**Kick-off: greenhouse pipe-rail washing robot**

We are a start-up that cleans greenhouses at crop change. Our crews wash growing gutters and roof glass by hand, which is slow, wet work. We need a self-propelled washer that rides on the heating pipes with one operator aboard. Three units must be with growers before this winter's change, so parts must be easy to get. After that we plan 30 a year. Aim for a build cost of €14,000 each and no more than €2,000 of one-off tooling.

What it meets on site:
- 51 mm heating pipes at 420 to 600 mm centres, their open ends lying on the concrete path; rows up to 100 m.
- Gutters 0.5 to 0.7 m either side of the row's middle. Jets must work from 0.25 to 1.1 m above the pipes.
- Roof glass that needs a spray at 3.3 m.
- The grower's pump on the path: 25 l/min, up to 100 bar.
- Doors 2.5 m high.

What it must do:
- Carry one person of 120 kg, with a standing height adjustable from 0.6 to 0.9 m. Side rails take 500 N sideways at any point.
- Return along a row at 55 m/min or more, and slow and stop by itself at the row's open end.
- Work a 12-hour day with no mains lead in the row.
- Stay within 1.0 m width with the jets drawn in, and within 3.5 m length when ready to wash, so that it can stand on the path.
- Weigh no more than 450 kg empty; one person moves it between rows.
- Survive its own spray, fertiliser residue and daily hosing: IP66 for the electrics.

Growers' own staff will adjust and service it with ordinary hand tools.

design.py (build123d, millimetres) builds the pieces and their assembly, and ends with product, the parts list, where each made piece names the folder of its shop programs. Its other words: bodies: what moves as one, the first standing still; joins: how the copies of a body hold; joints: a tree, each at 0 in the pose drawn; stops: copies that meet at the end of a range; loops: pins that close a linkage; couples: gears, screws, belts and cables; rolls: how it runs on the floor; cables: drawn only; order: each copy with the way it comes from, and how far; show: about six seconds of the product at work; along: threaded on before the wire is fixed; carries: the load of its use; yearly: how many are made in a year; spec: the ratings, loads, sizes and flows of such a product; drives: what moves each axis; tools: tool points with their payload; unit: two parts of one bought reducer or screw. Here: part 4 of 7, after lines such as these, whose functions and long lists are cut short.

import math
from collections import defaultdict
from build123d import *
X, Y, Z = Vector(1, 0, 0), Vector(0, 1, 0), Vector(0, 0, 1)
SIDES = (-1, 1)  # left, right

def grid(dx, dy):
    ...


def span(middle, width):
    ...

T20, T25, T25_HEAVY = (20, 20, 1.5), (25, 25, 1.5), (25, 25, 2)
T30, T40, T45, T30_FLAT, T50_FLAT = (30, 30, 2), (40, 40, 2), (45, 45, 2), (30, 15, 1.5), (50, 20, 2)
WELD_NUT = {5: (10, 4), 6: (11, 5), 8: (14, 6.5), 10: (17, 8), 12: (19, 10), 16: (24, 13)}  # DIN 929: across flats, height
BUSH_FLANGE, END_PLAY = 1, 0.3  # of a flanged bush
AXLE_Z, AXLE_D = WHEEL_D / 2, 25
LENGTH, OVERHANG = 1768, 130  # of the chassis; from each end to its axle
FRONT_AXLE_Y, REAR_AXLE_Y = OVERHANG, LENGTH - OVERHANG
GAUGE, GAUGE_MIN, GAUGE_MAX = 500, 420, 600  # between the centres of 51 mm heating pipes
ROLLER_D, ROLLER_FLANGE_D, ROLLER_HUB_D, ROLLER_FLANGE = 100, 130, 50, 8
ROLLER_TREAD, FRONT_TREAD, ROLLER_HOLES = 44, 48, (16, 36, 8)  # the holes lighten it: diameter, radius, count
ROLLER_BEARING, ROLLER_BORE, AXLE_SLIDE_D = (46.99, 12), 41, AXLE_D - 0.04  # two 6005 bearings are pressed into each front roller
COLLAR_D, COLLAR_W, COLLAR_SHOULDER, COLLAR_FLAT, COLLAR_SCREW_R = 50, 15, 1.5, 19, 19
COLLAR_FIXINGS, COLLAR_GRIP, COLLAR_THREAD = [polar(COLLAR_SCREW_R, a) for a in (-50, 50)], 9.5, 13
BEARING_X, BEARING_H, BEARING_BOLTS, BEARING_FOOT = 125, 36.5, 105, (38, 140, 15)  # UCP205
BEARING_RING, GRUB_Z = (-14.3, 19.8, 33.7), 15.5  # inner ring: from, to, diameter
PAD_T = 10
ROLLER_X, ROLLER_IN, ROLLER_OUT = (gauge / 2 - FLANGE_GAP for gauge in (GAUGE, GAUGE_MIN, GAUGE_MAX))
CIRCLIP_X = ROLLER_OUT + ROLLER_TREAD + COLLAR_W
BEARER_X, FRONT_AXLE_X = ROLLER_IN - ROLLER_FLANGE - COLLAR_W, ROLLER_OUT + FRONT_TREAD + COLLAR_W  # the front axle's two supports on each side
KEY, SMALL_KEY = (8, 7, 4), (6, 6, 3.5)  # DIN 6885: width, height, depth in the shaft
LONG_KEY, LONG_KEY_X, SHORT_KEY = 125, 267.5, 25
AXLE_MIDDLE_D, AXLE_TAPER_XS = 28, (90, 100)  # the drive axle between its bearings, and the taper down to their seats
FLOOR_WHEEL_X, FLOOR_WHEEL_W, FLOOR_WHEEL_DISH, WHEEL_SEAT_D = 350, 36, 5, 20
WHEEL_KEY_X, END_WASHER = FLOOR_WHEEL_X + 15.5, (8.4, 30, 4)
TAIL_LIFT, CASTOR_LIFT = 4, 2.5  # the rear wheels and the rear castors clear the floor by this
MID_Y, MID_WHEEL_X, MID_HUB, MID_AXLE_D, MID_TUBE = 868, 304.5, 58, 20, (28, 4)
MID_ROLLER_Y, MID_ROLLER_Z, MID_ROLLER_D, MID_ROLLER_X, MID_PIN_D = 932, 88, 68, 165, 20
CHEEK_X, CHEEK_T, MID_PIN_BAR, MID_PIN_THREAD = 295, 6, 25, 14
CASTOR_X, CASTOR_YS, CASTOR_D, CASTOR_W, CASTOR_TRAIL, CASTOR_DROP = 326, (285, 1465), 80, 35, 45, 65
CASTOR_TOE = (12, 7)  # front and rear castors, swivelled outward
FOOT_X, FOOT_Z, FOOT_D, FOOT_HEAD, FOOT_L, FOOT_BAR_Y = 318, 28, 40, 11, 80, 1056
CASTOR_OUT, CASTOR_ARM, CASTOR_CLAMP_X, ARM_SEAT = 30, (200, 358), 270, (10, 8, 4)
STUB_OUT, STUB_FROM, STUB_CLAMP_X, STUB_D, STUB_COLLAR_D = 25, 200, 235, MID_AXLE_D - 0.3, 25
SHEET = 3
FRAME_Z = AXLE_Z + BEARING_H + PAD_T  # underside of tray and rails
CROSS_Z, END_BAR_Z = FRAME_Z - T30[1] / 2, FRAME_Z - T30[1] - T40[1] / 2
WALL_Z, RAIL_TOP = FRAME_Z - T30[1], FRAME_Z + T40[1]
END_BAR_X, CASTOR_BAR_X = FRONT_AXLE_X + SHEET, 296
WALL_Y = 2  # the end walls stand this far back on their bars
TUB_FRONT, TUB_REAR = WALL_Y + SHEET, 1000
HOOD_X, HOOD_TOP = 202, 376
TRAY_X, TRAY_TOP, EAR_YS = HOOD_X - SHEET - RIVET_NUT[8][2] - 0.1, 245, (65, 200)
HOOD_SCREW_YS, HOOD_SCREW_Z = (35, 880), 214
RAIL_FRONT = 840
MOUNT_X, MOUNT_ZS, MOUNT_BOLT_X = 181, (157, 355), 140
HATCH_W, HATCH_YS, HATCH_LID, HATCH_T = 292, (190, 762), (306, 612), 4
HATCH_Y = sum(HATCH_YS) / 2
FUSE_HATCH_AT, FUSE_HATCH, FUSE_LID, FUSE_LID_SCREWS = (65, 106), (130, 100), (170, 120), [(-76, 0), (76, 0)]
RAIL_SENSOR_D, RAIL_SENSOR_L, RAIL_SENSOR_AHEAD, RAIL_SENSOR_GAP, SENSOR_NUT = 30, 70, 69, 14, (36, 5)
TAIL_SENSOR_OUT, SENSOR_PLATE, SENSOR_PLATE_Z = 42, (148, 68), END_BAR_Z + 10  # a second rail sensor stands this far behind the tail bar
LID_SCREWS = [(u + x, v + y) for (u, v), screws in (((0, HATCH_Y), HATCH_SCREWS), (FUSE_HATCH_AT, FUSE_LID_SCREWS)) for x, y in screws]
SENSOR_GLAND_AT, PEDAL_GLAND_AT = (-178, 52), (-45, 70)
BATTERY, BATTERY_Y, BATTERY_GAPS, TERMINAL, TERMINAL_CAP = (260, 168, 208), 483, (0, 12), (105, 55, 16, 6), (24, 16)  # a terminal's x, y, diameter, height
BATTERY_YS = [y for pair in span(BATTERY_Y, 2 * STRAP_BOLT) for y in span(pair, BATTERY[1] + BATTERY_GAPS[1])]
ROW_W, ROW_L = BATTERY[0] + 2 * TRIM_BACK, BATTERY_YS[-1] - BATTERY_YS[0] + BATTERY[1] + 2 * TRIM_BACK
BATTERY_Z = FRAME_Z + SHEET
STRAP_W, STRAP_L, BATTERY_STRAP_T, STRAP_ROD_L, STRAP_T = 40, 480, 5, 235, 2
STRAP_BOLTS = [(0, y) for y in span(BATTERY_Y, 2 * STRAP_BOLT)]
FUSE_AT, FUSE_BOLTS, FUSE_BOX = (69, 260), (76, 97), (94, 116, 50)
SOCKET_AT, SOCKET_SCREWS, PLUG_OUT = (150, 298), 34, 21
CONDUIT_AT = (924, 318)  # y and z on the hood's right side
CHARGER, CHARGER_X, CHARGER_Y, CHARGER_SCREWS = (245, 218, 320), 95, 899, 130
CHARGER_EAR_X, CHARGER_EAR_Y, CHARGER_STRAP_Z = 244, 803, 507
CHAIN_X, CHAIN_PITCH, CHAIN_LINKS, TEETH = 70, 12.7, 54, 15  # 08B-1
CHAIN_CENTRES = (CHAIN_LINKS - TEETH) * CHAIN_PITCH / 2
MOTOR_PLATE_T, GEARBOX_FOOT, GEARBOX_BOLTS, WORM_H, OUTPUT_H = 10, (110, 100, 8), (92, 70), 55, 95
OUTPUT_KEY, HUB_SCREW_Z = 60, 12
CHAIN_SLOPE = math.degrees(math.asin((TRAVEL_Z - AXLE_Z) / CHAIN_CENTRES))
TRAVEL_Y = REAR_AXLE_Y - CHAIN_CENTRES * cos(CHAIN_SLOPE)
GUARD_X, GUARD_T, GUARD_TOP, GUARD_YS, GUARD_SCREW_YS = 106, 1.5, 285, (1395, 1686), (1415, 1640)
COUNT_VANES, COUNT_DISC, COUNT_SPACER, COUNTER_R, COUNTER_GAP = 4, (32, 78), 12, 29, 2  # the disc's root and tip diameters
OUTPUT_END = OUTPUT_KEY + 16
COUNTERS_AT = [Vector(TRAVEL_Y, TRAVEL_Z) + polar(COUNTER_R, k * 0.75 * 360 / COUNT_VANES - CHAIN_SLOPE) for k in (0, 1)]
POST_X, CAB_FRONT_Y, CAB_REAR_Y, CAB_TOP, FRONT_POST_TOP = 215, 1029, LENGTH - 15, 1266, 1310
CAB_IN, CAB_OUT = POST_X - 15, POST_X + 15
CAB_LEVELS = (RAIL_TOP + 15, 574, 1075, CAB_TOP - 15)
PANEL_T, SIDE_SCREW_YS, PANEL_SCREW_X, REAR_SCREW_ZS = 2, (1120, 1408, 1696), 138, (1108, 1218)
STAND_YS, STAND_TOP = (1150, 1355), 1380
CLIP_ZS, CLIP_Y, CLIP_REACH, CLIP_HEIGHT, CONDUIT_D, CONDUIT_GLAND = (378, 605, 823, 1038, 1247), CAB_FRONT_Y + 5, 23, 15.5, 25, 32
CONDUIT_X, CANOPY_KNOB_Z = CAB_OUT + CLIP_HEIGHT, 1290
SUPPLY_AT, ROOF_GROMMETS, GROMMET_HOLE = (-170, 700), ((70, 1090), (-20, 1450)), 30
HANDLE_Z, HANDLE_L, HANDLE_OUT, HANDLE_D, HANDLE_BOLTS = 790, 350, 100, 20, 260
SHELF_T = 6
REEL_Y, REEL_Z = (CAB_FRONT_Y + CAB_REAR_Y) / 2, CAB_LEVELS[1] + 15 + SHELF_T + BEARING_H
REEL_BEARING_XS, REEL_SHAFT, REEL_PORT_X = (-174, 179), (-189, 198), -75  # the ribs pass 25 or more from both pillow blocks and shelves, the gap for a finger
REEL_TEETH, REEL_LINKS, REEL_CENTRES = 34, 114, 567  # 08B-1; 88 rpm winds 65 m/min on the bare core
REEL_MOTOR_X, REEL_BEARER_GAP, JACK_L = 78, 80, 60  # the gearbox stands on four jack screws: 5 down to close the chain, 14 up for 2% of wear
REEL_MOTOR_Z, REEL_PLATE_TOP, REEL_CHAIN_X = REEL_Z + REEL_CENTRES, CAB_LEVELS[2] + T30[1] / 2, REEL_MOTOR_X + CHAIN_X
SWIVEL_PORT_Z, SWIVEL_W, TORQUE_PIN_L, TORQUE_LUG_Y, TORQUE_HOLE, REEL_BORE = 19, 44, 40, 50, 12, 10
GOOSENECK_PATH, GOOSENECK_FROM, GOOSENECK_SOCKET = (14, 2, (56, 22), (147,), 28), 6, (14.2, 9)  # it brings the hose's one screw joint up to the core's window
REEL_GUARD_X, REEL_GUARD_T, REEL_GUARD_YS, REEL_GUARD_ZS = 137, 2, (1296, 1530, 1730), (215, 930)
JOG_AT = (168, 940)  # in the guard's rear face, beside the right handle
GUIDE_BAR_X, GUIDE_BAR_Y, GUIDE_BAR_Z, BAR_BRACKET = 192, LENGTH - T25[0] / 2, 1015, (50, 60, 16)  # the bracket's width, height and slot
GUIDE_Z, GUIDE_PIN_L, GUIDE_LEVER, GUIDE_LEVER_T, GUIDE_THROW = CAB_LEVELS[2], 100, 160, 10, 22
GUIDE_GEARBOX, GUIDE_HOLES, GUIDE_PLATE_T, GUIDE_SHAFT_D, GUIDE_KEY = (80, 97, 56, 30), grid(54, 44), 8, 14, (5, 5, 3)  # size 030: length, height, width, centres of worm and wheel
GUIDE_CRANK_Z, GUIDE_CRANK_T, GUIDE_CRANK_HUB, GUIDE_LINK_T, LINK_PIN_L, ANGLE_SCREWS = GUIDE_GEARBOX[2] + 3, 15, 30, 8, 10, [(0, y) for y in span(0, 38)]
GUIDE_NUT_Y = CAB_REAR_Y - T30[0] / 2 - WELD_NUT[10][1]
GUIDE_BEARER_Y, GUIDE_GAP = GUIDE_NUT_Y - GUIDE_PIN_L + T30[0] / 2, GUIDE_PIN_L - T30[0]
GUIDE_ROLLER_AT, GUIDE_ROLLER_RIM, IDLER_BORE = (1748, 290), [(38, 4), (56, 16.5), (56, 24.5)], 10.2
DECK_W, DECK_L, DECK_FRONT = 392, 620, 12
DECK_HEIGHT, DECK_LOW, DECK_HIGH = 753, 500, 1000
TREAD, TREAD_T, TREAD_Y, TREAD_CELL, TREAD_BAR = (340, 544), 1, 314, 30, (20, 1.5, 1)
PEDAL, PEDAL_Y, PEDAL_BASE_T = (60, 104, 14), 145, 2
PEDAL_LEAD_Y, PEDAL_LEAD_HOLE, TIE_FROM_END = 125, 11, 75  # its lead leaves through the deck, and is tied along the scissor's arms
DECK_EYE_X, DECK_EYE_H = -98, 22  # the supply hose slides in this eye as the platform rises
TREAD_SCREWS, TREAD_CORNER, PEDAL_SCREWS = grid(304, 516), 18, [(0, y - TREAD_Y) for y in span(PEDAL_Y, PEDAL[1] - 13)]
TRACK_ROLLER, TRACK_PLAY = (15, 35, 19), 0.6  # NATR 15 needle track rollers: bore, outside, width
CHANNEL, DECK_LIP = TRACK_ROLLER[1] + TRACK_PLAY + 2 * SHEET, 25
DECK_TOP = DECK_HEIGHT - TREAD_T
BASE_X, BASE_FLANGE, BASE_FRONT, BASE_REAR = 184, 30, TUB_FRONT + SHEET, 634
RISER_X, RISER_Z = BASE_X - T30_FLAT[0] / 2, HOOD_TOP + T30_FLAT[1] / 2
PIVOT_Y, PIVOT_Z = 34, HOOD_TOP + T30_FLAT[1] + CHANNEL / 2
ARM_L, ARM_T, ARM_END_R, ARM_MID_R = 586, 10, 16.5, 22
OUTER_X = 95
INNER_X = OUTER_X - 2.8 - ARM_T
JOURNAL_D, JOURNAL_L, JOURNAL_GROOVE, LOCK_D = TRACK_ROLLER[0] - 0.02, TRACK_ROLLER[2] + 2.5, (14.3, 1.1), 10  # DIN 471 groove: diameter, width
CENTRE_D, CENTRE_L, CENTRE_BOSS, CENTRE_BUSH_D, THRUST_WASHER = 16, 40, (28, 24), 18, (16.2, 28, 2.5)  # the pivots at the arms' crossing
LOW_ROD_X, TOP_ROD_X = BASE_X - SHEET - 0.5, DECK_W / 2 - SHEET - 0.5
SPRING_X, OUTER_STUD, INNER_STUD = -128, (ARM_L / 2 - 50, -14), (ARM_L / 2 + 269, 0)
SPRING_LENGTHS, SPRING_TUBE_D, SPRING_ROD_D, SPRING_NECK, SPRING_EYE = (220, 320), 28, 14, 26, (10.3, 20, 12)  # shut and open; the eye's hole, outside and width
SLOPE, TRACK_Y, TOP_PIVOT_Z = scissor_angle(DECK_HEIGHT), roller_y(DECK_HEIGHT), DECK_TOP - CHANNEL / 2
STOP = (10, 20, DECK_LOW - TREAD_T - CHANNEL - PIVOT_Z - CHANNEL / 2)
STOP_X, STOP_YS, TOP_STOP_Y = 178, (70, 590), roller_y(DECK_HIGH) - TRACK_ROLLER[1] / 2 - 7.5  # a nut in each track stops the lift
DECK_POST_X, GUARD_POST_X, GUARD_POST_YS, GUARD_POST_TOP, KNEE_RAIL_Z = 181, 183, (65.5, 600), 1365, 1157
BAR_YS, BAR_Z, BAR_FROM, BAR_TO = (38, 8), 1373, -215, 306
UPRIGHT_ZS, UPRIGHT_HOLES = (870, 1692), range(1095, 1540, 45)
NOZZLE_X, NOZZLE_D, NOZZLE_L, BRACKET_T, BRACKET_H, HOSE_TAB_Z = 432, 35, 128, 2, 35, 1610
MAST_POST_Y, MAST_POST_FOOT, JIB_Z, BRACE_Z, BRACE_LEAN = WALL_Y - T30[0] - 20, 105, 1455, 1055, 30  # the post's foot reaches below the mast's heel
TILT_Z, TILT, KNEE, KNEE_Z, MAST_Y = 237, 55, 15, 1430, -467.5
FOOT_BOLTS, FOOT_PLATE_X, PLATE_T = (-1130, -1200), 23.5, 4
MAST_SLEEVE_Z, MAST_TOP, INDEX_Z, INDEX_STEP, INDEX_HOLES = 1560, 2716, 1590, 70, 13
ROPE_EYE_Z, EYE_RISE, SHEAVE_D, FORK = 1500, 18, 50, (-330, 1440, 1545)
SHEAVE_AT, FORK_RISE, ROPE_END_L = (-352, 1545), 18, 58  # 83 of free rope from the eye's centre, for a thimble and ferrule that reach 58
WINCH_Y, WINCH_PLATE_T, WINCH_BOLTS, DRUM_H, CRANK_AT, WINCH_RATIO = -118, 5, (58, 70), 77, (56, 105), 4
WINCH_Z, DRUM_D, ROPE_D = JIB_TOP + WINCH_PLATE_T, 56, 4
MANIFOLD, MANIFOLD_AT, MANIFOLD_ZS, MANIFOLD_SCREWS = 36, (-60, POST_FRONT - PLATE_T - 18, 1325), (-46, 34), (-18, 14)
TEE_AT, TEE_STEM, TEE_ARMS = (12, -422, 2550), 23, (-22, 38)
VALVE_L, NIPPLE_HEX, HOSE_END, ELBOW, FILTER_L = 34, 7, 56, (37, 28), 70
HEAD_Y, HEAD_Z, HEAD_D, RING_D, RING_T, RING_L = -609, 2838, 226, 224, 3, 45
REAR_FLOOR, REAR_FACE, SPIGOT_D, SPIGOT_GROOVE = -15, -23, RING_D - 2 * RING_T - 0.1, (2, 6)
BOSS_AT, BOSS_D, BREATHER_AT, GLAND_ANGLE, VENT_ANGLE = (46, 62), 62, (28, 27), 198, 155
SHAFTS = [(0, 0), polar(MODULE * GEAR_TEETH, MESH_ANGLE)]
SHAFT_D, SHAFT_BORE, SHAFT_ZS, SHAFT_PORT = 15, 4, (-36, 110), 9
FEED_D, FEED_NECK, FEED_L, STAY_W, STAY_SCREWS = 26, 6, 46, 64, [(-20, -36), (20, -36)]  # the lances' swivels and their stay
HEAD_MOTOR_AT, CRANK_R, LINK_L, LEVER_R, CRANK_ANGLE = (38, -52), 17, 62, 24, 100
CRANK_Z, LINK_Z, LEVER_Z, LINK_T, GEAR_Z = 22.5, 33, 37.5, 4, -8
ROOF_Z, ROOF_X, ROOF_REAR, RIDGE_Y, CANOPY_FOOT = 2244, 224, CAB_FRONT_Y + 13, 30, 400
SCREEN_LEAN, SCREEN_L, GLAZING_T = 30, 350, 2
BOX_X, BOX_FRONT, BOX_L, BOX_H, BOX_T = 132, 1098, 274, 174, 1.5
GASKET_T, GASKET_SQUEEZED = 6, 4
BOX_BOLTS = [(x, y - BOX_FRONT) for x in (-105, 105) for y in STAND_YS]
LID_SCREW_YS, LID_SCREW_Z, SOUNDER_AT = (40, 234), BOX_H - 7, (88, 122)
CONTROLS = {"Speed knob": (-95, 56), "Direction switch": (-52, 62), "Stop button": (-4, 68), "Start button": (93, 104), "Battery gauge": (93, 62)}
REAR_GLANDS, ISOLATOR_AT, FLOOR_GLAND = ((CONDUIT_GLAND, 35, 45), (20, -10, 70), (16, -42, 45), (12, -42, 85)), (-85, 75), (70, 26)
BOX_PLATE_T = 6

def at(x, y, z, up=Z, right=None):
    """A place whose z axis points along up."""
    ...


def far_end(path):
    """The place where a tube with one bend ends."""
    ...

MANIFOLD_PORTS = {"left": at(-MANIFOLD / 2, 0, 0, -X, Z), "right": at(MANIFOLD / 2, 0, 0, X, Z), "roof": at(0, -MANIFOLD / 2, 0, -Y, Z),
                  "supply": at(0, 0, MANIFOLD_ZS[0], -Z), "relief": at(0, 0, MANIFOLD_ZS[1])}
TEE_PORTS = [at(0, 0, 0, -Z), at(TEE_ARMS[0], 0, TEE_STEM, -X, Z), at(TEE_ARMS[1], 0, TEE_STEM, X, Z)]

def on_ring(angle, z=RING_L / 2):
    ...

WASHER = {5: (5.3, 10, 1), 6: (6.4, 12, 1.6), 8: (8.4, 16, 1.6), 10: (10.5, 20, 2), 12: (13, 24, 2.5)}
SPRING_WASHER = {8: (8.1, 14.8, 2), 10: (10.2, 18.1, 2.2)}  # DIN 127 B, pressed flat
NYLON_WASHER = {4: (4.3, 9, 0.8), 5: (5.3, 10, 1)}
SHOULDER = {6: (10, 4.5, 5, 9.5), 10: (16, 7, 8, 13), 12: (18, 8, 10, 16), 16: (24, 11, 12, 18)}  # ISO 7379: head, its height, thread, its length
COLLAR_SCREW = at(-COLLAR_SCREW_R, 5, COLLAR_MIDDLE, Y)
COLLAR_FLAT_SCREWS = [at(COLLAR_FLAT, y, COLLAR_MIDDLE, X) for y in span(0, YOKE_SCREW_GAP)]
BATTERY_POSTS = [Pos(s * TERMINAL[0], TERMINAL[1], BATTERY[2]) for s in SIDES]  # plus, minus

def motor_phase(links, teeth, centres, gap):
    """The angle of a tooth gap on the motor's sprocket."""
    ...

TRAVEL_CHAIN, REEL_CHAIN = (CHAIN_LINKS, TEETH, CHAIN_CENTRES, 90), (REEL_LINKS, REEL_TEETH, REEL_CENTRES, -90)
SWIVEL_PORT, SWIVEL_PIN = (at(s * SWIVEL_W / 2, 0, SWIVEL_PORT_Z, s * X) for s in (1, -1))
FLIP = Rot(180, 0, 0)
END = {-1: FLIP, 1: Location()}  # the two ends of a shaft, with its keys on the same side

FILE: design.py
TURNED = {-1: Rot(0, 0, 180), 1: Location()}
NAME = {-1: "left", 1: "right"}
KEY_FLOOR = AXLE_D / 2 - KEY[2]

CHAIN = at(CHAIN_X, REAR_AXLE_Y, AXLE_Z, X) * Rot(0, 0, 180 - CHAIN_SLOPE)
FRONT_AXLE, REAR_AXLE = at(0, FRONT_AXLE_Y, AXLE_Z, X, Z), CHAIN * Pos(0, 0, -CHAIN_X) * Rot(0, 0, 90)
MIDDLE_AXLE = at(0, MID_Y, AXLE_Z, X, -Z)
TRAVEL_OUTPUT = CHAIN * Pos(CHAIN_CENTRES, 0, -CHAIN_X) * Rot(0, 0, motor_phase(*TRAVEL_CHAIN))
CASTOR_SETS = [(f"{end} {NAME[s]} castor", s, y, toe, lift) for end, y, toe, lift in zip(("front", "rear"), CASTOR_YS, CASTOR_TOE, (0, CASTOR_LIFT)) for s in SIDES]
CASTORS = {name: Pos(s * CASTOR_X, y, CASTOR_D / 2 + CASTOR_DROP + lift) * Rot(0, 0, s * toe - 90) for name, s, y, toe, lift in CASTOR_SETS}
CASTOR_ARMS = {name: at(0, y, CROSS_Z, s * X, -Z) for name, s, y, *_ in CASTOR_SETS}
NOSE_FEET = {f"{NAME[s]} foot": Pos(s * FOOT_X, T40[0] / 2, FOOT_Z) for s in SIDES}
CASTOR_AXLE = at(CASTOR_TRAIL, 0, -CASTOR_DROP, Y)
FENCES = {"cleat": [at(s * ROW_W / 2, BATTERY_Y, BATTERY_Z, s * X, s * Y) for s in SIDES], "stop": [at(0, BATTERY_Y + s * ROW_L / 2, BATTERY_Z, s * Y, -s * X) for s in SIDES]}
BATTERIES = [Pos(0, y, BATTERY_Z) * Rot(0, 0, 180 * k) for k, y in enumerate(BATTERY_YS)]
COUNTERS, YOKE_Z = [at(OUTPUT_END + COUNT_SPACER + SHEET + COUNTER_GAP, p.X, p.Y, X) for p in COUNTERS_AT], AXLE_Z + COLLAR_FLAT
RAIL_SENSOR = Pos(-GAUGE / 2, FRONT_AXLE_Y - RAIL_SENSOR_AHEAD, AXLE_Z - ROLLER_D / 2 + RAIL_SENSOR_GAP)
TAIL_SENSOR = Pos(-GAUGE / 2, LENGTH + TAIL_SENSOR_OUT, AXLE_Z - ROLLER_D / 2 + RAIL_SENSOR_GAP)
SENSOR_GLAND, PEDAL_GLAND = Pos(*SENSOR_GLAND_AT, BATTERY_Z), Pos(*PEDAL_GLAND_AT, HOOD_TOP)
FUSE, SOCKET, HOOD_GLAND = at(FUSE_AT[0], TUB_FRONT, FUSE_AT[1], Y), at(SOCKET_AT[0], WALL_Y, SOCKET_AT[1], -Y), at(HOOD_X, *CONDUIT_AT, X)
PLUG = SOCKET * at(0, -23, PLUG_OUT, -Y)

OUTER = at(0, PIVOT_Y, PIVOT_Z, X) * Rot(0, 0, SLOPE)
INNER = at(0, TRACK_Y, PIVOT_Z, X) * Rot(0, 0, 180 - SLOPE)
CROSSING, TOP = OUTER * Pos(ARM_L / 2, 0), Pos(ARM_L, 0)
SPRING_EYES = [(INNER * Pos(*INNER_STUD, SPRING_X)).position, (OUTER * Pos(*OUTER_STUD, SPRING_X)).position]
SPRING_WAY = (SPRING_EYES[1] - SPRING_EYES[0]).normalized()
TRACK_ROLLERS = {f"{level} {NAME[s]} track roller": at(s * (end - JOURNAL_L), TRACK_Y, z, s * X) for level, end, z in (("low", LOW_ROD_X, PIVOT_Z), ("top", TOP_ROD_X, TOP_PIVOT_Z)) for s in SIDES}
LOCK_PINS = {f"{NAME[s]} lock pin": at(s * DECK_W / 2, TRACK_Y, TOP_PIVOT_Z, s * X, -Z) for s in SIDES}
DECK_EYE = at(DECK_EYE_X, GUARD_POST_YS[1] - SHEET / 2, DECK_TOP + T20[1], Y, Z)
ARMS = {s: Pos(0, y) * TURNED[s] for s, y in zip(SIDES, BAR_YS)}
NOZZLES = {s: ARMS[s] * Pos(NOZZLE_X, 0, UPRIGHT_ZS[0]) for s in SIDES}

REEL, REEL_DRIVE, SHELF_TOP = at(0, REEL_Y, REEL_Z, X), at(REEL_CHAIN_X, REEL_Y, REEL_Z, X, Z), REEL_Z - BEARING_H
REEL_OUTPUT, REEL_FOOT = REEL_DRIVE * Pos(REEL_CENTRES, 0, -CHAIN_X) * Rot(0, 0, motor_phase(*REEL_CHAIN)), Pos(REEL_MOTOR_X, REEL_Y, REEL_MOTOR_Z - OUTPUT_H)
SWIVEL = at(REEL_SHAFT[0], REEL_Y, REEL_Z, -X, -Y)
FILTER, SWIVEL_LUG = SWIVEL * SWIVEL_PORT, at(REEL_SHAFT[0] - SWIVEL_PORT_Z, REEL_Y + TORQUE_LUG_Y, REEL_Z, Y, -X)
JOG = at(JOG_AT[0], REEL_GUARD_YS[2] + REEL_GUARD_T / 2, JOG_AT[1], Y)
ON_SMALL_MOTOR = Pos(0, 0, CRANK_Z - REAR_FLOOR)
GUIDE_MOTOR = at(-GUIDE_LEVER, GUIDE_BEARER_Y - T30[0] / 2, GUIDE_Z + LINK_L, Y, -X)
GUIDE_SHAFT = GUIDE_MOTOR * Rot(0, 0, math.degrees(math.acos(GUIDE_THROW / LINK_L / 2)) - 90)  # the arm hangs plumb
GUIDE_CRANK, ANGLE_SENSOR = GUIDE_SHAFT * Pos(0, 0, GUIDE_CRANK_Z), GUIDE_MOTOR * Pos(0, 0, -GUIDE_PLATE_T) * FLIP
GUIDE_CRANK_PIN, GUIDE_LEVER_PIN = (place * Pos(0, 0, GUIDE_CRANK_Z + GUIDE_CRANK_T + LINK_PIN_L / 2) for place in (GUIDE_SHAFT * Pos(GUIDE_THROW, 0), GUIDE_MOTOR * Pos(0, -LINK_L)))
GUIDE_PIVOT, GUIDE_ROLLER = at(0, GUIDE_NUT_Y - GUIDE_GAP / 2, GUIDE_Z, Y), at(0, *GUIDE_ROLLER_AT, X)
GOOSENECK = REEL * at(GOOSENECK_FROM, 0, REEL_PORT_X, X, Y)
REEL_OUTLET = GOOSENECK * far_end(GOOSENECK_PATH)
CLIP_STUDS, STRAP_STUD = [at(CAB_OUT, CLIP_Y, z, X, -Z) for z in CLIP_ZS], at(CAB_OUT, CLIP_Y, CHARGER_STRAP_Z, X)

BOX = Pos(0, BOX_FRONT, STAND_TOP)
BOX_FLOOR, LID = BOX * Pos(0, 0, BOX_T + BOX_PLATE_T), BOX * Pos(0, BOX_L / 2, BOX_H + GASKET_SQUEEZED)
BOX_GLANDS = [BOX * at(x, BOX_L, z, Y) for _, x, z in REAR_GLANDS] + [BOX * at(*FLOOR_GLAND, 0, -Z)]
PANEL = {name: BOX * at(x, 0, z, -Y) for name, (x, z) in CONTROLS.items()}
ISOLATOR, SOUNDER = BOX * at(ISOLATOR_AT[0], BOX_L, ISOLATOR_AT[1], Y), LID * Pos(SOUNDER_AT[0], SOUNDER_AT[1] - BOX_L / 2, BOX_T)

TILT_PIN, SHEAVE, WINCH = at(0, MAST_POST_Y, TILT_Z, X), at(0, *SHEAVE_AT, X), Pos(0, WINCH_Y, WINCH_Z)
DRUM, WINCH_CRANK = WINCH * at(0, 0, DRUM_H, X), WINCH * at(0, *CRANK_AT, X)
PORTS = {name: Pos(MANIFOLD_AT) * port for name, port in MANIFOLD_PORTS.items()}
ROOF_ELBOW, ELBOW_PORT = PORTS["roof"] * Pos(0, 0, VALVE_L) * Rot(0, 0, 180), at(ELBOW[1], 0, ELBOW[0], X)
OUTLETS = {"left": PORTS["left"] * Pos(0, 0, VALVE_L), "right": PORTS["right"] * Pos(0, 0, VALVE_L), "roof": ROOF_ELBOW * ELBOW_PORT, "supply": PORTS["supply"]}
MAST = Pos(0, MAST_Y, KNEE_Z)
LEG, SCREEN = MAST * Rot(KNEE, 0, 0), Pos(0, RIDGE_Y, ROOF_Z) * Rot(-SCREEN_LEAN, 0, 0)
ROPE_EYE, PLUNGER, TEE = at(0, MAST_Y + FOOT_PLATE_X, ROPE_EYE_Z, Y), at(0, MAST_Y + T45[1] / 2, INDEX_Z, Y), Pos(TEE_AT)
ROPE_PIVOT = (ROPE_EYE * Pos(0, 0, EYE_RISE)).position
ROPE_RUN = SHEAVE.position - ROPE_PIVOT
ROPE_WAY = ROPE_RUN.normalized().rotate(Axis.X, math.degrees(math.asin((SHEAVE_D - ROPE_D) / 2 / ROPE_RUN.length)))
ROPE_END = at(*ROPE_PIVOT, ROPE_WAY.cross(X), ROPE_WAY)
VALVES = {f"{way} valve": PORTS[way] for way in ("left", "right", "roof")}
TEE_OUTLETS = [TEE * port * ELBOW_PORT for port in TEE_PORTS[1:]]

HEAD = at(0, HEAD_Y, HEAD_Z, -Y)
HEAD_SHAFTS = {name: HEAD * Pos(p) for name, p in zip(("long lance", "short lance"), SHAFTS)}
FEEDS = {name: shaft * at(0, 0, SHAFT_ZS[0], -Z) for name, shaft in HEAD_SHAFTS.items()}
FEED_PORTS = [feed * Pos(0, 0, FEED_L + BRACKET_T) for feed in FEEDS.values()]
HEAD_MOTOR, HEAD_GLAND = HEAD * Pos(*HEAD_MOTOR_AT, REAR_FLOOR), HEAD * on_ring(GLAND_ANGLE)
HEAD_CRANK = HEAD_MOTOR * ON_SMALL_MOTOR * Rot(0, 0, CRANK_ANGLE)


# ---------------------------------------------------------------- every copy, in the order of assembly

PLACES, BODIES, JOINS = defaultdict(list), defaultdict(list), []


def xyz(point):
    return [round(v, 4) for v in (point.position if isinstance(point, Location) else Vector(point))]


def axis_of(place):
    return place.z_axis.direction


def way_in(way, travel, then):
    return {"path": [xyz(move) for move in (way * travel, *then)]} if then else {"from": xyz(way), "travel": travel}


class Bench:
    """Where one group is put together. It keeps the steps, and notes each copy's place, body and joins."""

    def __init__(self, name, body="chassis"):
        self.name, self.body, self.steps = name, body, []

    def note(self, piece, place, body=None, **joins):
        PLACES[piece].append(place)
        copy = f"{piece}-{len(PLACES[piece])}"
        BODIES[body or self.body].append(copy)
        JOINS.extend([copy, other, kind] for kind, others in joins.items() for other in others)
        return copy

    def put(self, piece, *places, way=None, travel=70, then=(), **more):
        """A step for each copy. It comes along its own z axis unless way says otherwise; then: its further moves, outward."""
        copies = [self.note(piece, place, **more) for place in places]
        for copy, place in zip(copies, places):
            self.steps.append({"put": [copy], **way_in(way or axis_of(place), travel, then)})
        return copies

    def also(self, piece, place, body=None, **joins):
        """A further part of the unit that was put last."""
        self.steps[-1]["put"].append(self.note(piece, place, body, **joins))

    def wind(self, piece, place, how, **joins):
        self.steps.append({"put": [self.note(piece, place, **joins)], "in_place": how})

    def fit(self, group, way, travel, then=(), **more):
        self.steps += [{"group": group.name, "steps": group.steps}, {"put": ["@" + group.name], **way_in(way, travel, then), **more}]

    def bolt(self, d, length, grip, *places, **more):
        """Bolts through so much work, each with its lock nut."""
        self.put(f"Bolt M{d}x{length}", *places, travel=length + 2, **more)
        self.put(f"Lock nut M{d}", *[place * Pos(0, 0, -grip) * FLIP for place in places], travel=length - grip + 1, **more)

    def locked(self, d, length, *places, washer=False, **more):
        """Bolts that go into a thread, each on its spring washer."""
        z = 0
        for piece, t in [(f"Washer M{d}", WASHER[d][2])] * washer + [(f"Spring washer M{d}", SPRING_WASHER[d][2]), (f"Bolt M{d}x{length}", 0)]:
            self.put(piece, *[place * Pos(0, 0, z) for place in places], **more)
            z += t

    def sealed(self, screw, d, *places, **more):
        """Screws through a watertight wall, each on its nylon washer."""
        self.put(f"Nylon washer M{d}", *places, **more)
        self.put(screw, *[place * Pos(0, 0, NYLON_WASHER[d][2]) for place in places], **more)

    def fork_pin(self, d, length, middle, **more):
        """A shoulder screw across a fork. Its nut is tightened on the shoulder, and so pinches nothing."""
        self.put(f"Washer M{d}", *[middle * END[s] * Pos(0, 0, length / 2 - WASHER[d][2]) for s in SIDES], travel=10, **more)
        self.put(f"Shoulder screw {d}x{length}", middle * Pos(0, 0, length / 2), travel=length + 20, **more)
        self.put(f"Lock nut M{SHOULDER[d][2]}", middle * FLIP * Pos(0, 0, length / 2), travel=20, **more)

    def bushes(self, hub, middle, gap):
        self.put("Flanged bush", *[middle * END[s] * Pos(0, 0, gap / 2 - BUSH_FLANGE - END_PLAY) for s in SIDES], travel=16, press=hub)

    def gland(self, d, place, wall, piece=None, travel=12):
        self.put(piece or f"Gland M{d}", place, travel=12)
        self.put(f"Gland nut M{d}", place * Pos(0, 0, -wall) * FLIP, travel=travel)

    def hose_end(self, place, thread="G3/8", **more):
        """A nipple in a port, and the hose's nut on it."""
        self.put(f"Nipple {thread}", place, **more)
        self.put("Hose end G3/8", place, **more)

    def collar(self, piece, place, **more):
        self.put(piece, place, **more)
        self.put("Cap screw M5x16", place * COLLAR_SCREW, travel=25)

    def keyed_wheel(self, piece, shaft, travel, body=None, then=(), shaft_d=AXLE_D):
        """A sprocket, with its key and set screw."""
        place, floor = shaft * Pos(0, 0, CHAIN_X) * FLIP, shaft_d / 2 - KEY[2]
        self.put("Key 8x7x25", shaft * Pos(floor, 0, OUTPUT_KEY), way=shaft.x_axis.direction, travel=10, body=body)
        self.put(piece, place, way=X, travel=travel, then=then, body=body)
        self.put("Set screw M6x6", place * at(floor + KEY[1] + 6, 0, HUB_SCREW_Z, X), travel=12, body=body)

    def pillow_block(self, housing, insert, travel):
        self.put("Pillow block", housing, way=axis_of(housing) * math.copysign(1, travel), travel=abs(travel), body="chassis")
        self.also("Bearing insert", insert)
        self.put("Set screw M6x5", insert * at(0, AXLE_D / 2 + 5, GRUB_Z, Y), travel=6)


def upright_plate(x, t, y=0, z=0):
    """The place of a plate, t thick, whose middle lies at x."""
    return at(x - t / 2, y, z, X)

def fit_chassis(robot):
    """One MIG weldment, coated afterwards."""
    frame = Bench("chassis frame")
    tray = frame.put("Tray", Pos(0, 0, FRAME_Z))
    front_wall = frame.put("Front wall", at(0, TUB_FRONT, 0, -Y), weld=tray)
    rear_wall = frame.put("Rear wall", at(0, TUB_REAR, FRAME_Z, -Y), way=Y, weld=tray)
    beam = frame.put("Middle beam", Pos(0, MID_Y, CROSS_Z), way=-Z, weld=tray)
    rails = frame.put("Rail", *[Pos(s * BEARING_X, 0, FRAME_Z + T40[1] / 2) for s in SIDES], way=Y, travel=260, weld=tray + rear_wall + beam)
    tail_wall = frame.put("Tail wall", at(0, LENGTH - WALL_Y, 0, -Y), way=Y, weld=rails)
    end_ys = (T40[0] / 2, LENGTH - T40[0] / 2)
    castor_bars = [frame.put("Castor bar", Pos(0, y, CROSS_Z), way=-Z, weld=carrier) for y, carrier in zip(CASTOR_YS, (tray, rails))]
    frame.put("Axle bearer", *[upright_plate(s * (BEARER_X - PAD_T / 2), PAD_T, FRONT_AXLE_Y, AXLE_Z) for s in SIDES], way=-Z, weld=tray + front_wall + castor_bars[0])
    end_bars = [frame.put(piece, Pos(0, y, END_BAR_Z), way=-Z, weld=wall) for piece, y, wall in zip(("Nose bar", "Tail bar"), end_ys, (front_wall, tail_wall))]
    frame.put("Sensor plate", Pos(-(GAUGE_MIN + GAUGE_MAX) / 4, LENGTH, SENSOR_PLATE_Z), way=Y, weld=end_bars[1])
    frame.put("Notch cover", *[Pos(0, FRONT_AXLE_Y, FRAME_Z) * TURNED[s] for s in SIDES], weld=tray)
    frame.put("Slot plate", *[Pos(s * BEARING_X, RAIL_FRONT - 10, FRAME_Z - SHEET) for s in SIDES], way=-Z, weld=tray)
    foot_bar = frame.put("Foot bar", Pos(0, FOOT_BAR_Y, CROSS_Z), way=-Z, weld=rails)
    frame.put("Castor sleeve", *[Pos(s * FOOT_X, FOOT_BAR_Y, CROSS_Z) for s in SIDES], weld=foot_bar)
    for bar, y in zip(castor_bars, CASTOR_YS):
        frame.put("Weld nut M8", *[at(s * CASTOR_CLAMP_X, y, WALL_Z, -Z) for s in SIDES], weld=bar)
    frame.put("Mount bar", Pos(0, TUB_FRONT, MOUNT_ZS[1]), weld=front_wall + tray)
    for side in ("Left", "Right"):
        frame.put(f"{side} cover", Pos(0, TUB_FRONT, AXLE_Z), weld=front_wall + end_bars[0])
        frame.put(f"{side} tail cover", Pos(0, LENGTH - TUB_FRONT, AXLE_Z) * TURNED[-1], weld=tail_wall + end_bars[1])
    cheeks = [frame.put("Axle cheek", upright_plate(s * (CHEEK_X + CHEEK_T / 2), CHEEK_T, MID_Y, AXLE_Z), way=s * X, weld=beam)[0] for s in SIDES]
    frame.put("Middle axle", MIDDLE_AXLE, travel=700, weld=cheeks)
    for s, rail in zip(SIDES, rails):
        frame.put("Rear pad", Pos(s * BEARING_X, REAR_AXLE_Y, FRAME_Z - PAD_T), way=-Z, weld=[rail])
        frame.put("Rail sleeve", *[Pos(s * BEARING_X, y, FRAME_Z + T40[1] / 2) for y in (CAB_FRONT_Y, CAB_REAR_Y)], weld=[rail])
    frame.put("Travel plate", Pos(0, TRAVEL_Y, FRAME_Z), weld=rails + castor_bars[1])
    for s in SIDES:
        frame.put("Weld nut M10", at(s * FOOT_X, end_ys[0], END_BAR_Z - T40[1] / 2 + T40[2], Z, Y), way=s * X, weld=end_bars[0])
    frame.put("Weld nut M10", *[at(s * MOUNT_BOLT_X, TUB_FRONT, MOUNT_ZS[0], Y) for s in SIDES], weld=front_wall)
    fences = {kind: frame.put(f"Battery {kind}", *places, way=Z, travel=120, weld=tray) for kind, places in FENCES.items()}
    frame.put("Weld nut M8", *[at(x, y, FRAME_Z, -Z) for x, y in STRAP_BOLTS], weld=tray)
    robot.fit(frame, Z, 10)
    for kind, places in FENCES.items():
        for fence, place in zip(fences[kind], places):
            robot.put(f"{kind.title()} trim", place, way=Z, travel=240, glue=[fence])
    for bar, y in zip(end_bars, end_ys):
        robot.put("Tube plug 40", *[at(s * END_BAR_X, y, END_BAR_Z, s * X) for s in SIDES], press=bar)
    robot.put("Tube plug 30", *[at(s * END_BAR_X, FOOT_BAR_Y, CROSS_Z, s * X) for s in SIDES], press=foot_bar)
    robot.gland(12, SENSOR_GLAND, SHEET)
    for s, rail in zip(SIDES, rails):
        robot.put("Tube plug 40", at(s * BEARING_X, RAIL_FRONT, FRAME_Z + T40[1] / 2, -Y), travel=13, then=[Z * 250], press=[rail])
        robot.put("Rivet nut M8", *[at(s * TRAY_X, y, HOOD_SCREW_Z, s * X) for y in HOOD_SCREW_YS], crimp=tray)


def front_carriage(s):
    """A roller between two clamp collars, which a yoke ties together; the left one carries the rail sensor."""
    side, flange, width = NAME[s], FRONT_AXLE * END[s] * Pos(0, 0, ROLLER_X), ROLLER_BEARING[1]
    bench, faces = Bench(f"front {side} carriage set", f"front {side} carriage"), (flange * Pos(0, 0, -ROLLER_FLANGE) * FLIP, flange * Pos(0, 0, FRONT_TREAD))
    roller = bench.put("Front roller", flange, body=f"front {side} roller")
    for face in faces:
        bench.put("Roller bearing outer ring", face * Pos(0, 0, -width), body=f"front {side} roller", press=roller)
        bench.also("Roller bearing inner ring", face * Pos(0, 0, -width))
    collars = [face * Pos(0, 0, COLLAR_W) * FLIP for face in faces]
    for face, collar in zip(faces, collars):
        bench.collar("Clamp collar", collar, way=axis_of(face))
    yoke = Bench("sensor yoke", bench.body) if s < 0 else bench
    yoke.put("Roller yoke", at(s * ROLLER_X, FRONT_AXLE_Y, YOKE_Z + SHEET / 2, s * Z, s * X), way=-Y, travel=130)
    if s < 0:
        x, y, _ = RAIL_SENSOR.position
        yoke.put("Rail sensor", RAIL_SENSOR)
        yoke.put("Sensor nut", at(x, y, YOKE_Z, -Z), at(x, y, YOKE_Z + SHEET, Z))
        bench.fit(yoke, -Y, 130)
    bench.put("Cap screw M4x8", *[collar * screw * Pos(0, 0, SHEET) for collar in collars for screw in COLLAR_FLAT_SCREWS])
    return bench


def fit_rail_axles(robot):
    front, rear = Bench("front axle set"), Bench("rear axle set", "rear axle")
    front.put("Front axle", FRONT_AXLE)
    for s in SIDES:
        front.fit(front_carriage(s), s * X, 160)
    robot.fit(front, -Z, 160)
    robot.locked(10, 25, *[at(s * END_BAR_X, FRONT_AXLE_Y, AXLE_Z, s * X) for s in SIDES], washer=True)
    shaft = rear.put("Drive axle", REAR_AXLE)
    rear.keyed_wheel("Axle sprocket", REAR_AXLE, 350, shaft_d=AXLE_MIDDLE_D)
    for s in SIDES:
        half, slider = REAR_AXLE * END[s], Bench(f"rear {NAME[s]} roller set", f"rear {NAME[s]} roller")
        rear.pillow_block(at(s * BEARING_X, REAR_AXLE_Y, AXLE_Z, s * X, -s * Y), half * Pos(0, 0, BEARING_X), 300)
        rear.put("Key 8x7x125", half * Pos(KEY_FLOOR, 0, LONG_KEY_X), way=REAR_AXLE.x_axis.direction, travel=10, press=shaft)
        slider.put("Rail roller", half * Pos(0, 0, ROLLER_X))
        slider.collar("Keyed collar", half * Pos(0, 0, ROLLER_X + ROLLER_TREAD))
        slider.put("Cap screw M5x20", *[half * Pos(x, y, ROLLER_X + ROLLER_TREAD + COLLAR_GRIP) for x, y in COLLAR_FIXINGS])
        rear.fit(slider, s * X, 210)
        rear.put("Circlip", half * Pos(0, 0, CIRCLIP_X), travel=130, snap=shaft)
    robot.fit(rear, -Z, 160)
    robot.locked(10, 30, *[at(s * BEARING_X, y, AXLE_Z + BEARING_H - BEARING_FOOT[2], -Z) for s in SIDES for y in span(REAR_AXLE_Y, BEARING_BOLTS)], washer=True)


def fit_floor_wheels(robot):
    ends, dish = [REAR_AXLE * END[s] for s in SIDES], FLOOR_WHEEL_W - FLOOR_WHEEL_DISH
    robot.put("Key 6x6x25", *[end * Pos(WHEEL_SEAT_D / 2 - SMALL_KEY[2], 0, WHEEL_KEY_X) for end in ends], way=ends[1].x_axis.direction, travel=10, body="rear axle")
    for piece, z in (("Floor wheel", 0), ("Large washer", dish)):
        robot.put(piece, *[end * Pos(0, 0, FLOOR_WHEEL_X + z) for end in ends], body="rear axle")
    robot.locked(8, 20, *[end * Pos(0, 0, FLOOR_WHEEL_X + dish + END_WASHER[2]) for end in ends], body="rear axle")
    bridge = Bench("middle rollers")
    bridge.put("Middle pin", at(0, MID_ROLLER_Y, MID_ROLLER_Z, X))
    for s in SIDES:
        bridge.put("Middle roller", at(s * MID_ROLLER_X, MID_ROLLER_Y, MID_ROLLER_Z, s * X), travel=140, body=f"{NAME[s]} middle roller")
    robot.fit(bridge, -Z, 130)
    robot.locked(8, 20, *[at(s * (CHEEK_X + CHEEK_T), MID_ROLLER_Y, MID_ROLLER_Z, s * X) for s in SIDES])
    for s in SIDES:
        half, hub, stub = MIDDLE_AXLE * END[s], at(s * (MID_WHEEL_X + MID_HUB / 2), MID_Y, AXLE_Z, s * X), f"{NAME[s]} stub"
        robot.put("Wheel stub", half, travel=110, body=stub)
        robot.put("Bolt M6x10", half * at(STUB_D / 2 - KEY[2] + 10, 0, STUB_CLAMP_X, X), travel=20)
        robot.put("Wheel centre", hub, body=f"{NAME[s]} middle wheel")
        robot.also("Wheel tyre", hub, f"{NAME[s]} middle wheel")
        robot.put("Large washer", hub * Pos(0, 0, MID_HUB / 2 + 0.5), body=stub)
        robot.locked(8, 20, hub * Pos(0, 0, MID_HUB / 2 + 0.5 + END_WASHER[2]), body=stub)
    for name, *_, lift in CASTOR_SETS:
        place, slider, arm = CASTORS[name], CASTOR_ARMS[name], name + " arm"
        robot.put("Castor arm", slider, travel=110, body=arm)
        robot.put("Bolt M8x16", slider * at(T25[0] / 2 - ARM_SEAT[2] + 16, 0, CASTOR_CLAMP_X, X), travel=20)
        robot.put("Shim washer" if lift else "Packing washer", place, way=-Z, body=arm)
        robot.put("Castor head", place, way=-Z, body=arm)
        robot.also("Castor fork", place, name)
        robot.also("Castor wheel", place * CASTOR_AXLE, name + " wheel")
        robot.put("Lock nut M10", slider * at(-T25[0] / 2, 0, CASTOR_X, -X), body=arm)
    for name, place in NOSE_FEET.items():
        robot.put("Levelling foot", place, way=-Z, body=name)
    for s in SIDES:
        foot = Bench(f"rear {NAME[s]} foot")
        foot.put("Levelling foot", Pos(s * FOOT_X, FOOT_BAR_Y, FRAME_Z - 60))
        foot.put("Nut M10", at(s * FOOT_X, FOOT_BAR_Y, WALL_Z, -Z), way=Z)
        robot.fit(foot, -Z, 60)
        robot.put("Nut M10", Pos(s * FOOT_X, FOOT_BAR_Y, FRAME_Z))


def fit_travel_drive(robot):
    foot = Pos(0, TRAVEL_Y, FRAME_Z + MOTOR_PLATE_T)
    robot.put("Travel motor", foot, travel=200)
    robot.also("Travel motor shaft", TRAVEL_OUTPUT, "travel motor")
    robot.locked(8, 20, *[foot * Pos(x, y, GEARBOX_FOOT[2]) for x, y in grid(*GEARBOX_BOLTS)], washer=True, travel=200)  # its slots set the chain's slack
    robot.keyed_wheel("Sprocket", TRAVEL_OUTPUT, 36, "travel motor")
    robot.wind("Chain", CHAIN, "opened")
    robot.put("Disc spacer", TRAVEL_OUTPUT * Pos(0, 0, OUTPUT_END), body="travel motor")
    robot.put("Count disc", TRAVEL_OUTPUT * Pos(0, 0, OUTPUT_END + COUNT_SPACER), body="travel motor")
    robot.locked(8, 30, TRAVEL_OUTPUT * Pos(0, 0, OUTPUT_END + COUNT_SPACER + SHEET), body="travel motor")
    guard = Bench("chain guard set")
    cover = guard.put("Chain guard", Pos(0, 0, RAIL_TOP))
    guard.put("Guard skirt", Location(), way=-X, weld=cover)
    guard.put("Sensor", *COUNTERS)
    guard.put("Thin nut M12x1", *[at(x, p.X, p.Y, way) for p in COUNTERS_AT for x, way in ((GUARD_X, -X), (GUARD_X + GUARD_T, X))], travel=60)
    robot.fit(guard, X, 5, then=[Z * 200])
    robot.put("Tapping screw 4.8x13", *[Pos(BEARING_X, y, RAIL_TOP + GUARD_T) for y in GUARD_SCREW_YS], travel=15)
    x, y, _ = TAIL_SENSOR.position
    robot.put("Rail sensor", TAIL_SENSOR)
    robot.put("Sensor nut", at(x, y, SENSOR_PLATE_Z, -Z), at(x, y, SENSOR_PLATE_Z + SHEET, Z))


def fit_supply(robot):
    robot.put("Fuse box", FUSE)
    robot.put("Bolt M6x10", *[FUSE * Pos(x, y, -SHEET) * FLIP for x, y in grid(*FUSE_BOLTS)])
    socket = robot.put("Head socket", SOCKET)
    robot.put("Pan screw M4x8", *[SOCKET * Pos(0, y, -SHEET) * FLIP for y in span(0, SOCKET_SCREWS)])
    robot.put("Head plug", PLUG, travel=16, press=socket)  # its latch holds it
    robot.put("Rod M8x235", *[Pos(x, y, FRAME_Z - WELD_NUT[8][1] - 1 + STRAP_ROD_L) for x, y in STRAP_BOLTS])
    robot.put("Rod sleeve", *[Pos(x, y, BATTERY_Z) for x, y in STRAP_BOLTS], travel=240)
    for place in BATTERIES:
        battery = robot.put("Battery", place, travel=240)
        robot.put("Terminal cap", *[at(*p, Z, X if p.X > 0 else place.y_axis.direction) for p in ((place * post).position for post in BATTERY_POSTS)], press=battery)
    robot.put("Battery strap", Pos(0, BATTERY_Y, BATTERY_Z + BATTERY[2]))
    robot.put("Lock nut M8", *[Pos(x, y, BATTERY_Z + BATTERY[2] + BATTERY_STRAP_T) for x, y in STRAP_BOLTS])


def scissor_frame(name, place, x, stud, low, top):
    """Two arms welded to two rods; the rod that slides carries the track rollers."""
    bench = Bench(f"{name.lower()} scissor frame", f"{name.lower()} frame")
    left = bench.put(name + " arm", place * Pos(0, 0, -x - ARM_T))
    rods = bench.put(low, place, travel=120, weld=left) + bench.put(top, place * TOP, travel=120, weld=left)
    right = bench.put(name + " arm", place * Pos(0, 0, x), travel=120, weld=rods)
    bench.put(name + " stud", place * Pos(*stud, -x - ARM_T) * FLIP, weld=left)
    for s, arm in zip(SIDES, (left, right)) if name == "Inner" else ():
        bench.put("Pivot boss", CROSSING * END[s] * Pos(0, 0, x + ARM_T - CENTRE_BOSS[1] / 2), weld=arm)
    for roller, seat in TRACK_ROLLERS.items():
        if roller.startswith("low" if "slide" in low else "top"):
            bench.put("Track roller inner ring", seat)
            bench.also("Track roller outer ring", seat * Pos(0, 0, 0.5), roller)
            bench.put("Roller circlip", seat * Pos(0, 0, TRACK_ROLLER[2]), snap=[rods["slide" in top]])
    return bench, left, right


def scissor():
    inner, *_ = scissor_frame("Inner", INNER, INNER_X, INNER_STUD, "Low slide rod", "Top pivot rod")
    outer, *arms = scissor_frame("Outer", OUTER, OUTER_X, OUTER_STUD, "Low pivot rod", "Top slide rod")
    for s, arm in zip(SIDES, arms):
        outer.put("Bush 16x18x10", CROSSING * END[s] * Pos(0, 0, OUTER_X), press=arm)
    bench, along = Bench("scissor", "inner frame"), INNER.x_axis.direction
    bench.fit(outer, Z, 10)
    bench.fit(inner, along, 700, turn={"at": xyz(CROSSING), "axis": xyz(along), "angle": 90})
    head = OUTER_X + ARM_T + THRUST_WASHER[2] + END_PLAY
    bench.put("Thrust washer", *[CROSSING * END[s] * Pos(0, 0, (INNER_X + ARM_T + OUTER_X - THRUST_WASHER[2]) / 2) for s in SIDES], way=Z)
    bench.put("Thrust washer", *[CROSSING * END[s] * Pos(0, 0, head - THRUST_WASHER[2]) for s in SIDES])
    bench.put("Shoulder screw 16x40", *[CROSSING * END[s] * Pos(0, 0, head) for s in SIDES])
    for piece, z in (("Washer M12", 0), ("Lock nut M12", WASHER[12][2])):
        bench.put(piece, *[CROSSING * END[s] * Pos(0, 0, head - CENTRE_L - z) * FLIP for s in SIDES], travel=22)
    for frame, place, arm in (("inner frame", INNER * Pos(ARM_L - TIE_FROM_END, 0, INNER_X), "Inner arm-2"), ("outer frame", OUTER * Pos(TIE_FROM_END, 0, OUTER_X), "Outer arm-2")):
        bench.wind("Arm tie", place, "tied", body=frame, tie=[arm])
    return bench


def fit_gas_spring(bench):
    bench.put("Gas spring tube", at(*SPRING_EYES[0], X, SPRING_WAY), way=-X, travel=18, then=[Z * -40, X * -200], body="gas spring")
    bench.also("Gas spring rod", at(*SPRING_EYES[1], X, SPRING_WAY), "gas spring rod")
    for eye, name in zip(SPRING_EYES, ("Inner", "Outer")):
        bench.put("E-clip 9", at(*(eye - X * (SPRING_EYE[2] / 2 + 0.225)), -X), way=Y, body=f"{name.lower()} frame", snap=[f"{name} stud-1"])


def platform():
    bench, rear_posts = Bench("platform", "deck"), []
    deck = bench.put("Deck", Pos(0, 0, TOP_PIVOT_Z))
    bench.put("Deck front", at(0, DECK_FRONT + SHEET, TOP_PIVOT_Z, -Y), weld=deck)
    for s in SIDES:
        post = bench.put("Deck post", Pos(s * DECK_POST_X, BAR_YS[0]), weld=deck)
        front = bench.put("Guard post", Pos(s * GUARD_POST_X, GUARD_POST_YS[0]), weld=deck + post)
        rear_posts += bench.put("Guard post", Pos(s * GUARD_POST_X, GUARD_POST_YS[1]), weld=deck)
        bench.put("Knee rail", Pos(s * GUARD_POST_X, 0, KNEE_RAIL_Z), way=s * X, weld=front + rear_posts[-1:])
        bench.put("Post gusset", upright_plate(s * GUARD_POST_X, SHEET, GUARD_POST_YS[0] + T25[0] / 2, DECK_TOP), way=s * X, weld=deck + front)
        bench.put("Post gusset", at(s * GUARD_POST_X + SHEET / 2, GUARD_POST_YS[1] - T25[0] / 2, DECK_TOP, -X, -Y), way=s * X, weld=deck + rear_posts[-1:])
    toe_board = bench.put("Toe board", Pos(0, GUARD_POST_YS[1], DECK_TOP + T20[1] / 2), way=Y, weld=deck + rear_posts)
    for s, post in zip(SIDES, rear_posts):
        bench.put("Post gusset", at(s * (GUARD_POST_X - T25[0] / 2), GUARD_POST_YS[1] - s * SHEET / 2, DECK_TOP + T20[1], s * Y, -s * X), way=Y, weld=toe_board + [post])
    bench.put("Deck eye", DECK_EYE, way=Z, weld=toe_board)
    bench.put("Weld nut M5", *[at(x, TREAD_Y + y, DECK_TOP - SHEET, -Z) for x, y in TREAD_SCREWS + PEDAL_SCREWS], weld=deck)
    bench.put("Eye grommet", DECK_EYE * Pos(DECK_EYE_H, 0), travel=20)
    bench.put("Tread plate", Pos(0, TREAD_Y, DECK_TOP))
    bench.put("Pan screw M5x8", *[Pos(x, TREAD_Y + y, DECK_HEIGHT) for x, y in TREAD_SCREWS])
    bench.put("Foot switch", Pos(0, PEDAL_Y, DECK_HEIGHT))
    bench.put("Pan screw M5x10", *[Pos(x, TREAD_Y + y, DECK_HEIGHT + PEDAL_BASE_T) for x, y in PEDAL_SCREWS])
    return bench


def fit_hood(robot):
    """It carries the scissor's tracks, the platform and the charger."""
    bench, risers, channels = Bench("hood set"), [], []
    hood = bench.put("Hood", Pos(0, 0, FRAME_Z))
    for s, piece in zip(SIDES, ("Left channel", "Right channel")):
        risers += bench.put("Riser", Pos(s * RISER_X, 0, RISER_Z), weld=hood)
        channels += bench.put(piece, Pos(s * BASE_X, 0, PIVOT_Z), weld=risers[-1:])
        bench.put("Stop block", *[upright_plate(s * STOP_X, STOP[0], y, PIVOT_Z + (CHANNEL + STOP[2]) / 2) for y in STOP_YS], way=Z, weld=channels[-1:])
    bench.put("Base front", at(0, BASE_FRONT, HOOD_TOP, -Y), weld=hood + channels)
    bench.put("Weld nut M6", *[at(x, y, HOOD_TOP - SHEET, -Z) for x, y in LID_SCREWS], weld=hood)
    for s, riser in zip(SIDES, risers):
        bench.put("Tube plug 30x15", at(s * RISER_X, BASE_REAR, RISER_Z, Y), press=[riser])
    bench.put("Hatch lid", Pos(0, HATCH_Y, HOOD_TOP))
    bench.put("Fuse lid", Pos(*FUSE_HATCH_AT, HOOD_TOP))
    bench.gland(12, PEDAL_GLAND, SHEET)
    bench.put("Bolt M6x12", *[Pos(x, y, HOOD_TOP + HATCH_T) for x, y in LID_SCREWS])
    bench.fit(scissor(), Y, 650)
    bench.put("Shoulder screw 10x10", *[OUTER * END[s] * Pos(0, 0, LOW_ROD_X + 4) for s in SIDES], body="outer frame")
    bench.put("Bolt M8x16", *[at(s * BASE_X, TOP_STOP_Y, PIVOT_Z, s * X) for s in SIDES])
    bench.put("Lock nut M8", *[at(s * (BASE_X - SHEET), TOP_STOP_Y, PIVOT_Z, -s * X) for s in SIDES], travel=30, then=[Z * 450])
    bench.fit(platform(), -Y, 520)
    bench.put("Shoulder screw 10x10", *[INNER * TOP * END[s] * Pos(0, 0, TOP_ROD_X + 4) for s in SIDES], body="inner frame")
    for name, place in LOCK_PINS.items():
        bench.put("Lock pin", place, body=name)
    fit_gas_spring(bench)
    bench.put("Charger", Pos(CHARGER_X, CHARGER_Y, HOOD_TOP))
    bench.put("Bolt M8x12", *[at(x, CHARGER_Y, HOOD_TOP - SHEET, -Z) for x in span(CHARGER_X, CHARGER_SCREWS)])
    bench.gland(CONDUIT_GLAND, HOOD_GLAND, SHEET, "Conduit elbow")
    robot.fit(bench, Z, 250)
    robot.put("Bolt M8x20", *[at(s * HOOD_X, y, HOOD_SCREW_Z, s * X) for s in SIDES for y in HOOD_SCREW_YS])


def fit_cabinet(robot):
    frame, front_panel = Bench("cabinet frame"), at(0, CAB_FRONT_Y - T30[0] / 2, 0, -Y)
    sill = frame.put("Sill", Pos(0, CAB_FRONT_Y, CAB_LEVELS[0]))
    fronts = [frame.put("Front post", Pos(s * POST_X, CAB_FRONT_Y), way=s * X, weld=sill)[0] for s in SIDES]
    sides = [frame.put("Side rail", *[Pos(s * POST_X, 0, z) * Rot(0, 90 - 90 * s, 0) for z in CAB_LEVELS], way=s * X, weld=[post]) for s, post in zip(SIDES, fronts)]
    rears = [frame.put("Rear post", Pos(s * POST_X, CAB_REAR_Y), way=Y, weld=levels)[0] for s, levels in zip(SIDES, sides)]
    sills = sill + frame.put("Sill", Pos(0, CAB_REAR_Y, CAB_LEVELS[0]), way=Y, weld=rears)
    frame.put("Cross tube", *[Pos(0, CAB_FRONT_Y, z) for z in CAB_LEVELS[1:3]], way=-Y, weld=fronts)
    rear_tube = frame.put("Rear tube", Pos(0, CAB_REAR_Y, GUIDE_Z), way=Y, weld=rears)
    for y, posts, tube, way in zip((CAB_FRONT_Y, CAB_REAR_Y), (fronts, rears), sills, (-Y, Y)):
        frame.put("Top tube", Pos(0, y, CAB_LEVELS[3]), way=way, weld=posts)
        frame.put("Sill sleeve", *[Pos(s * BEARING_X, y, CAB_LEVELS[0]) for s in SIDES], weld=[tube])
    for s, post in zip(SIDES, rears):
        frame.put("Sill sleeve", at(s * POST_X, CAB_REAR_Y, GUIDE_BAR_Z, Y), weld=[post])
        frame.put("Handle sleeve", *[at(s * POST_X, CAB_REAR_Y, z, Y) for z in span(HANDLE_Z, HANDLE_BOLTS)], weld=[post])
    bearers = frame.put("Reel bearer", *[Pos(0, y, CAB_LEVELS[2]) for y in span(REEL_Y, 2 * REEL_BEARER_GAP)], weld=[levels[2] for levels in sides])
    frame.put("Reel plate", Pos(REEL_MOTOR_X, REEL_Y, REEL_PLATE_TOP - MOTOR_PLATE_T), weld=bearers)
    bearer = frame.put("Guide bearer", Pos(0, GUIDE_BEARER_Y, GUIDE_Z), weld=[levels[2] for levels in sides])
    frame.put("Guide plate", GUIDE_MOTOR * Pos(0, 0, -GUIDE_PLATE_T), way=-Y, travel=30, weld=bearer)
    frame.put("Weld nut M10", at(0, CAB_REAR_Y - T30[0] / 2, GUIDE_Z, -Y), travel=30, weld=rear_tube)
    for piece, x, levels in zip(("Left shelf", "Right shelf"), REEL_BEARING_XS, sides):
        frame.put(piece, Pos(x, REEL_Y, SHELF_TOP - SHELF_T), weld=levels[1:2])
    frame.put("Swivel lug", SWIVEL_LUG, way=Z, weld=["Left shelf-1"])
    stands = []
    for y in STAND_YS:
        legs = [frame.put("Stand leg", Pos(s * POST_X, y, CAB_TOP), weld=levels[3:])[0] for s, levels in zip(SIDES, sides)]
        stands += frame.put("Stand bar", Pos(0, y, STAND_TOP - T20[1] / 2), weld=legs)
        frame.put("Stand sleeve", *[Pos(x, y, STAND_TOP - T20[1] / 2) for x, _ in BOX_BOLTS[::2]], weld=stands[-1:])
    for s, post in zip(SIDES, fronts):
        frame.put("Weld nut M6", front_panel * Pos(s * POST_X, CANOPY_KNOB_Z), weld=[post])
    frame.put("Weld stud M5x10", *CLIP_STUDS, STRAP_STUD, weld=fronts[1:])
    for s, post in zip(SIDES, rears):
        frame.put("Tube plug 30", Pos(s * POST_X, CAB_REAR_Y, CAB_TOP), press=[post])
    for y, bar in zip(STAND_YS, stands):
        frame.put("Tube plug 20", *[at(s * (POST_X + T20[0] / 2), y, STAND_TOP - T20[1] / 2, s * X) for s in SIDES], press=[bar])
    frame.put("Front panel", front_panel)
    frame.put("Tapping screw 4.8x13", *[front_panel * Pos(s * PANEL_SCREW_X, z, PANEL_T) for s in SIDES for z in CAB_LEVELS[1:]])
    frame.put("Panel grommet", front_panel * Pos(SUPPLY_AT))
    robot.fit(frame, Z, 1200)
    for y in (CAB_FRONT_Y, CAB_REAR_Y):
        robot.put("Bolt M8x80", *[Pos(s * BEARING_X, y, RAIL_TOP + T30[1]) for s in SIDES], travel=200, then=[Y * 800])
        robot.put("Lock nut M8", *[at(s * BEARING_X, y, FRAME_Z, -Z) for s in SIDES], travel=12, then=[Y * -34, Z * -150])
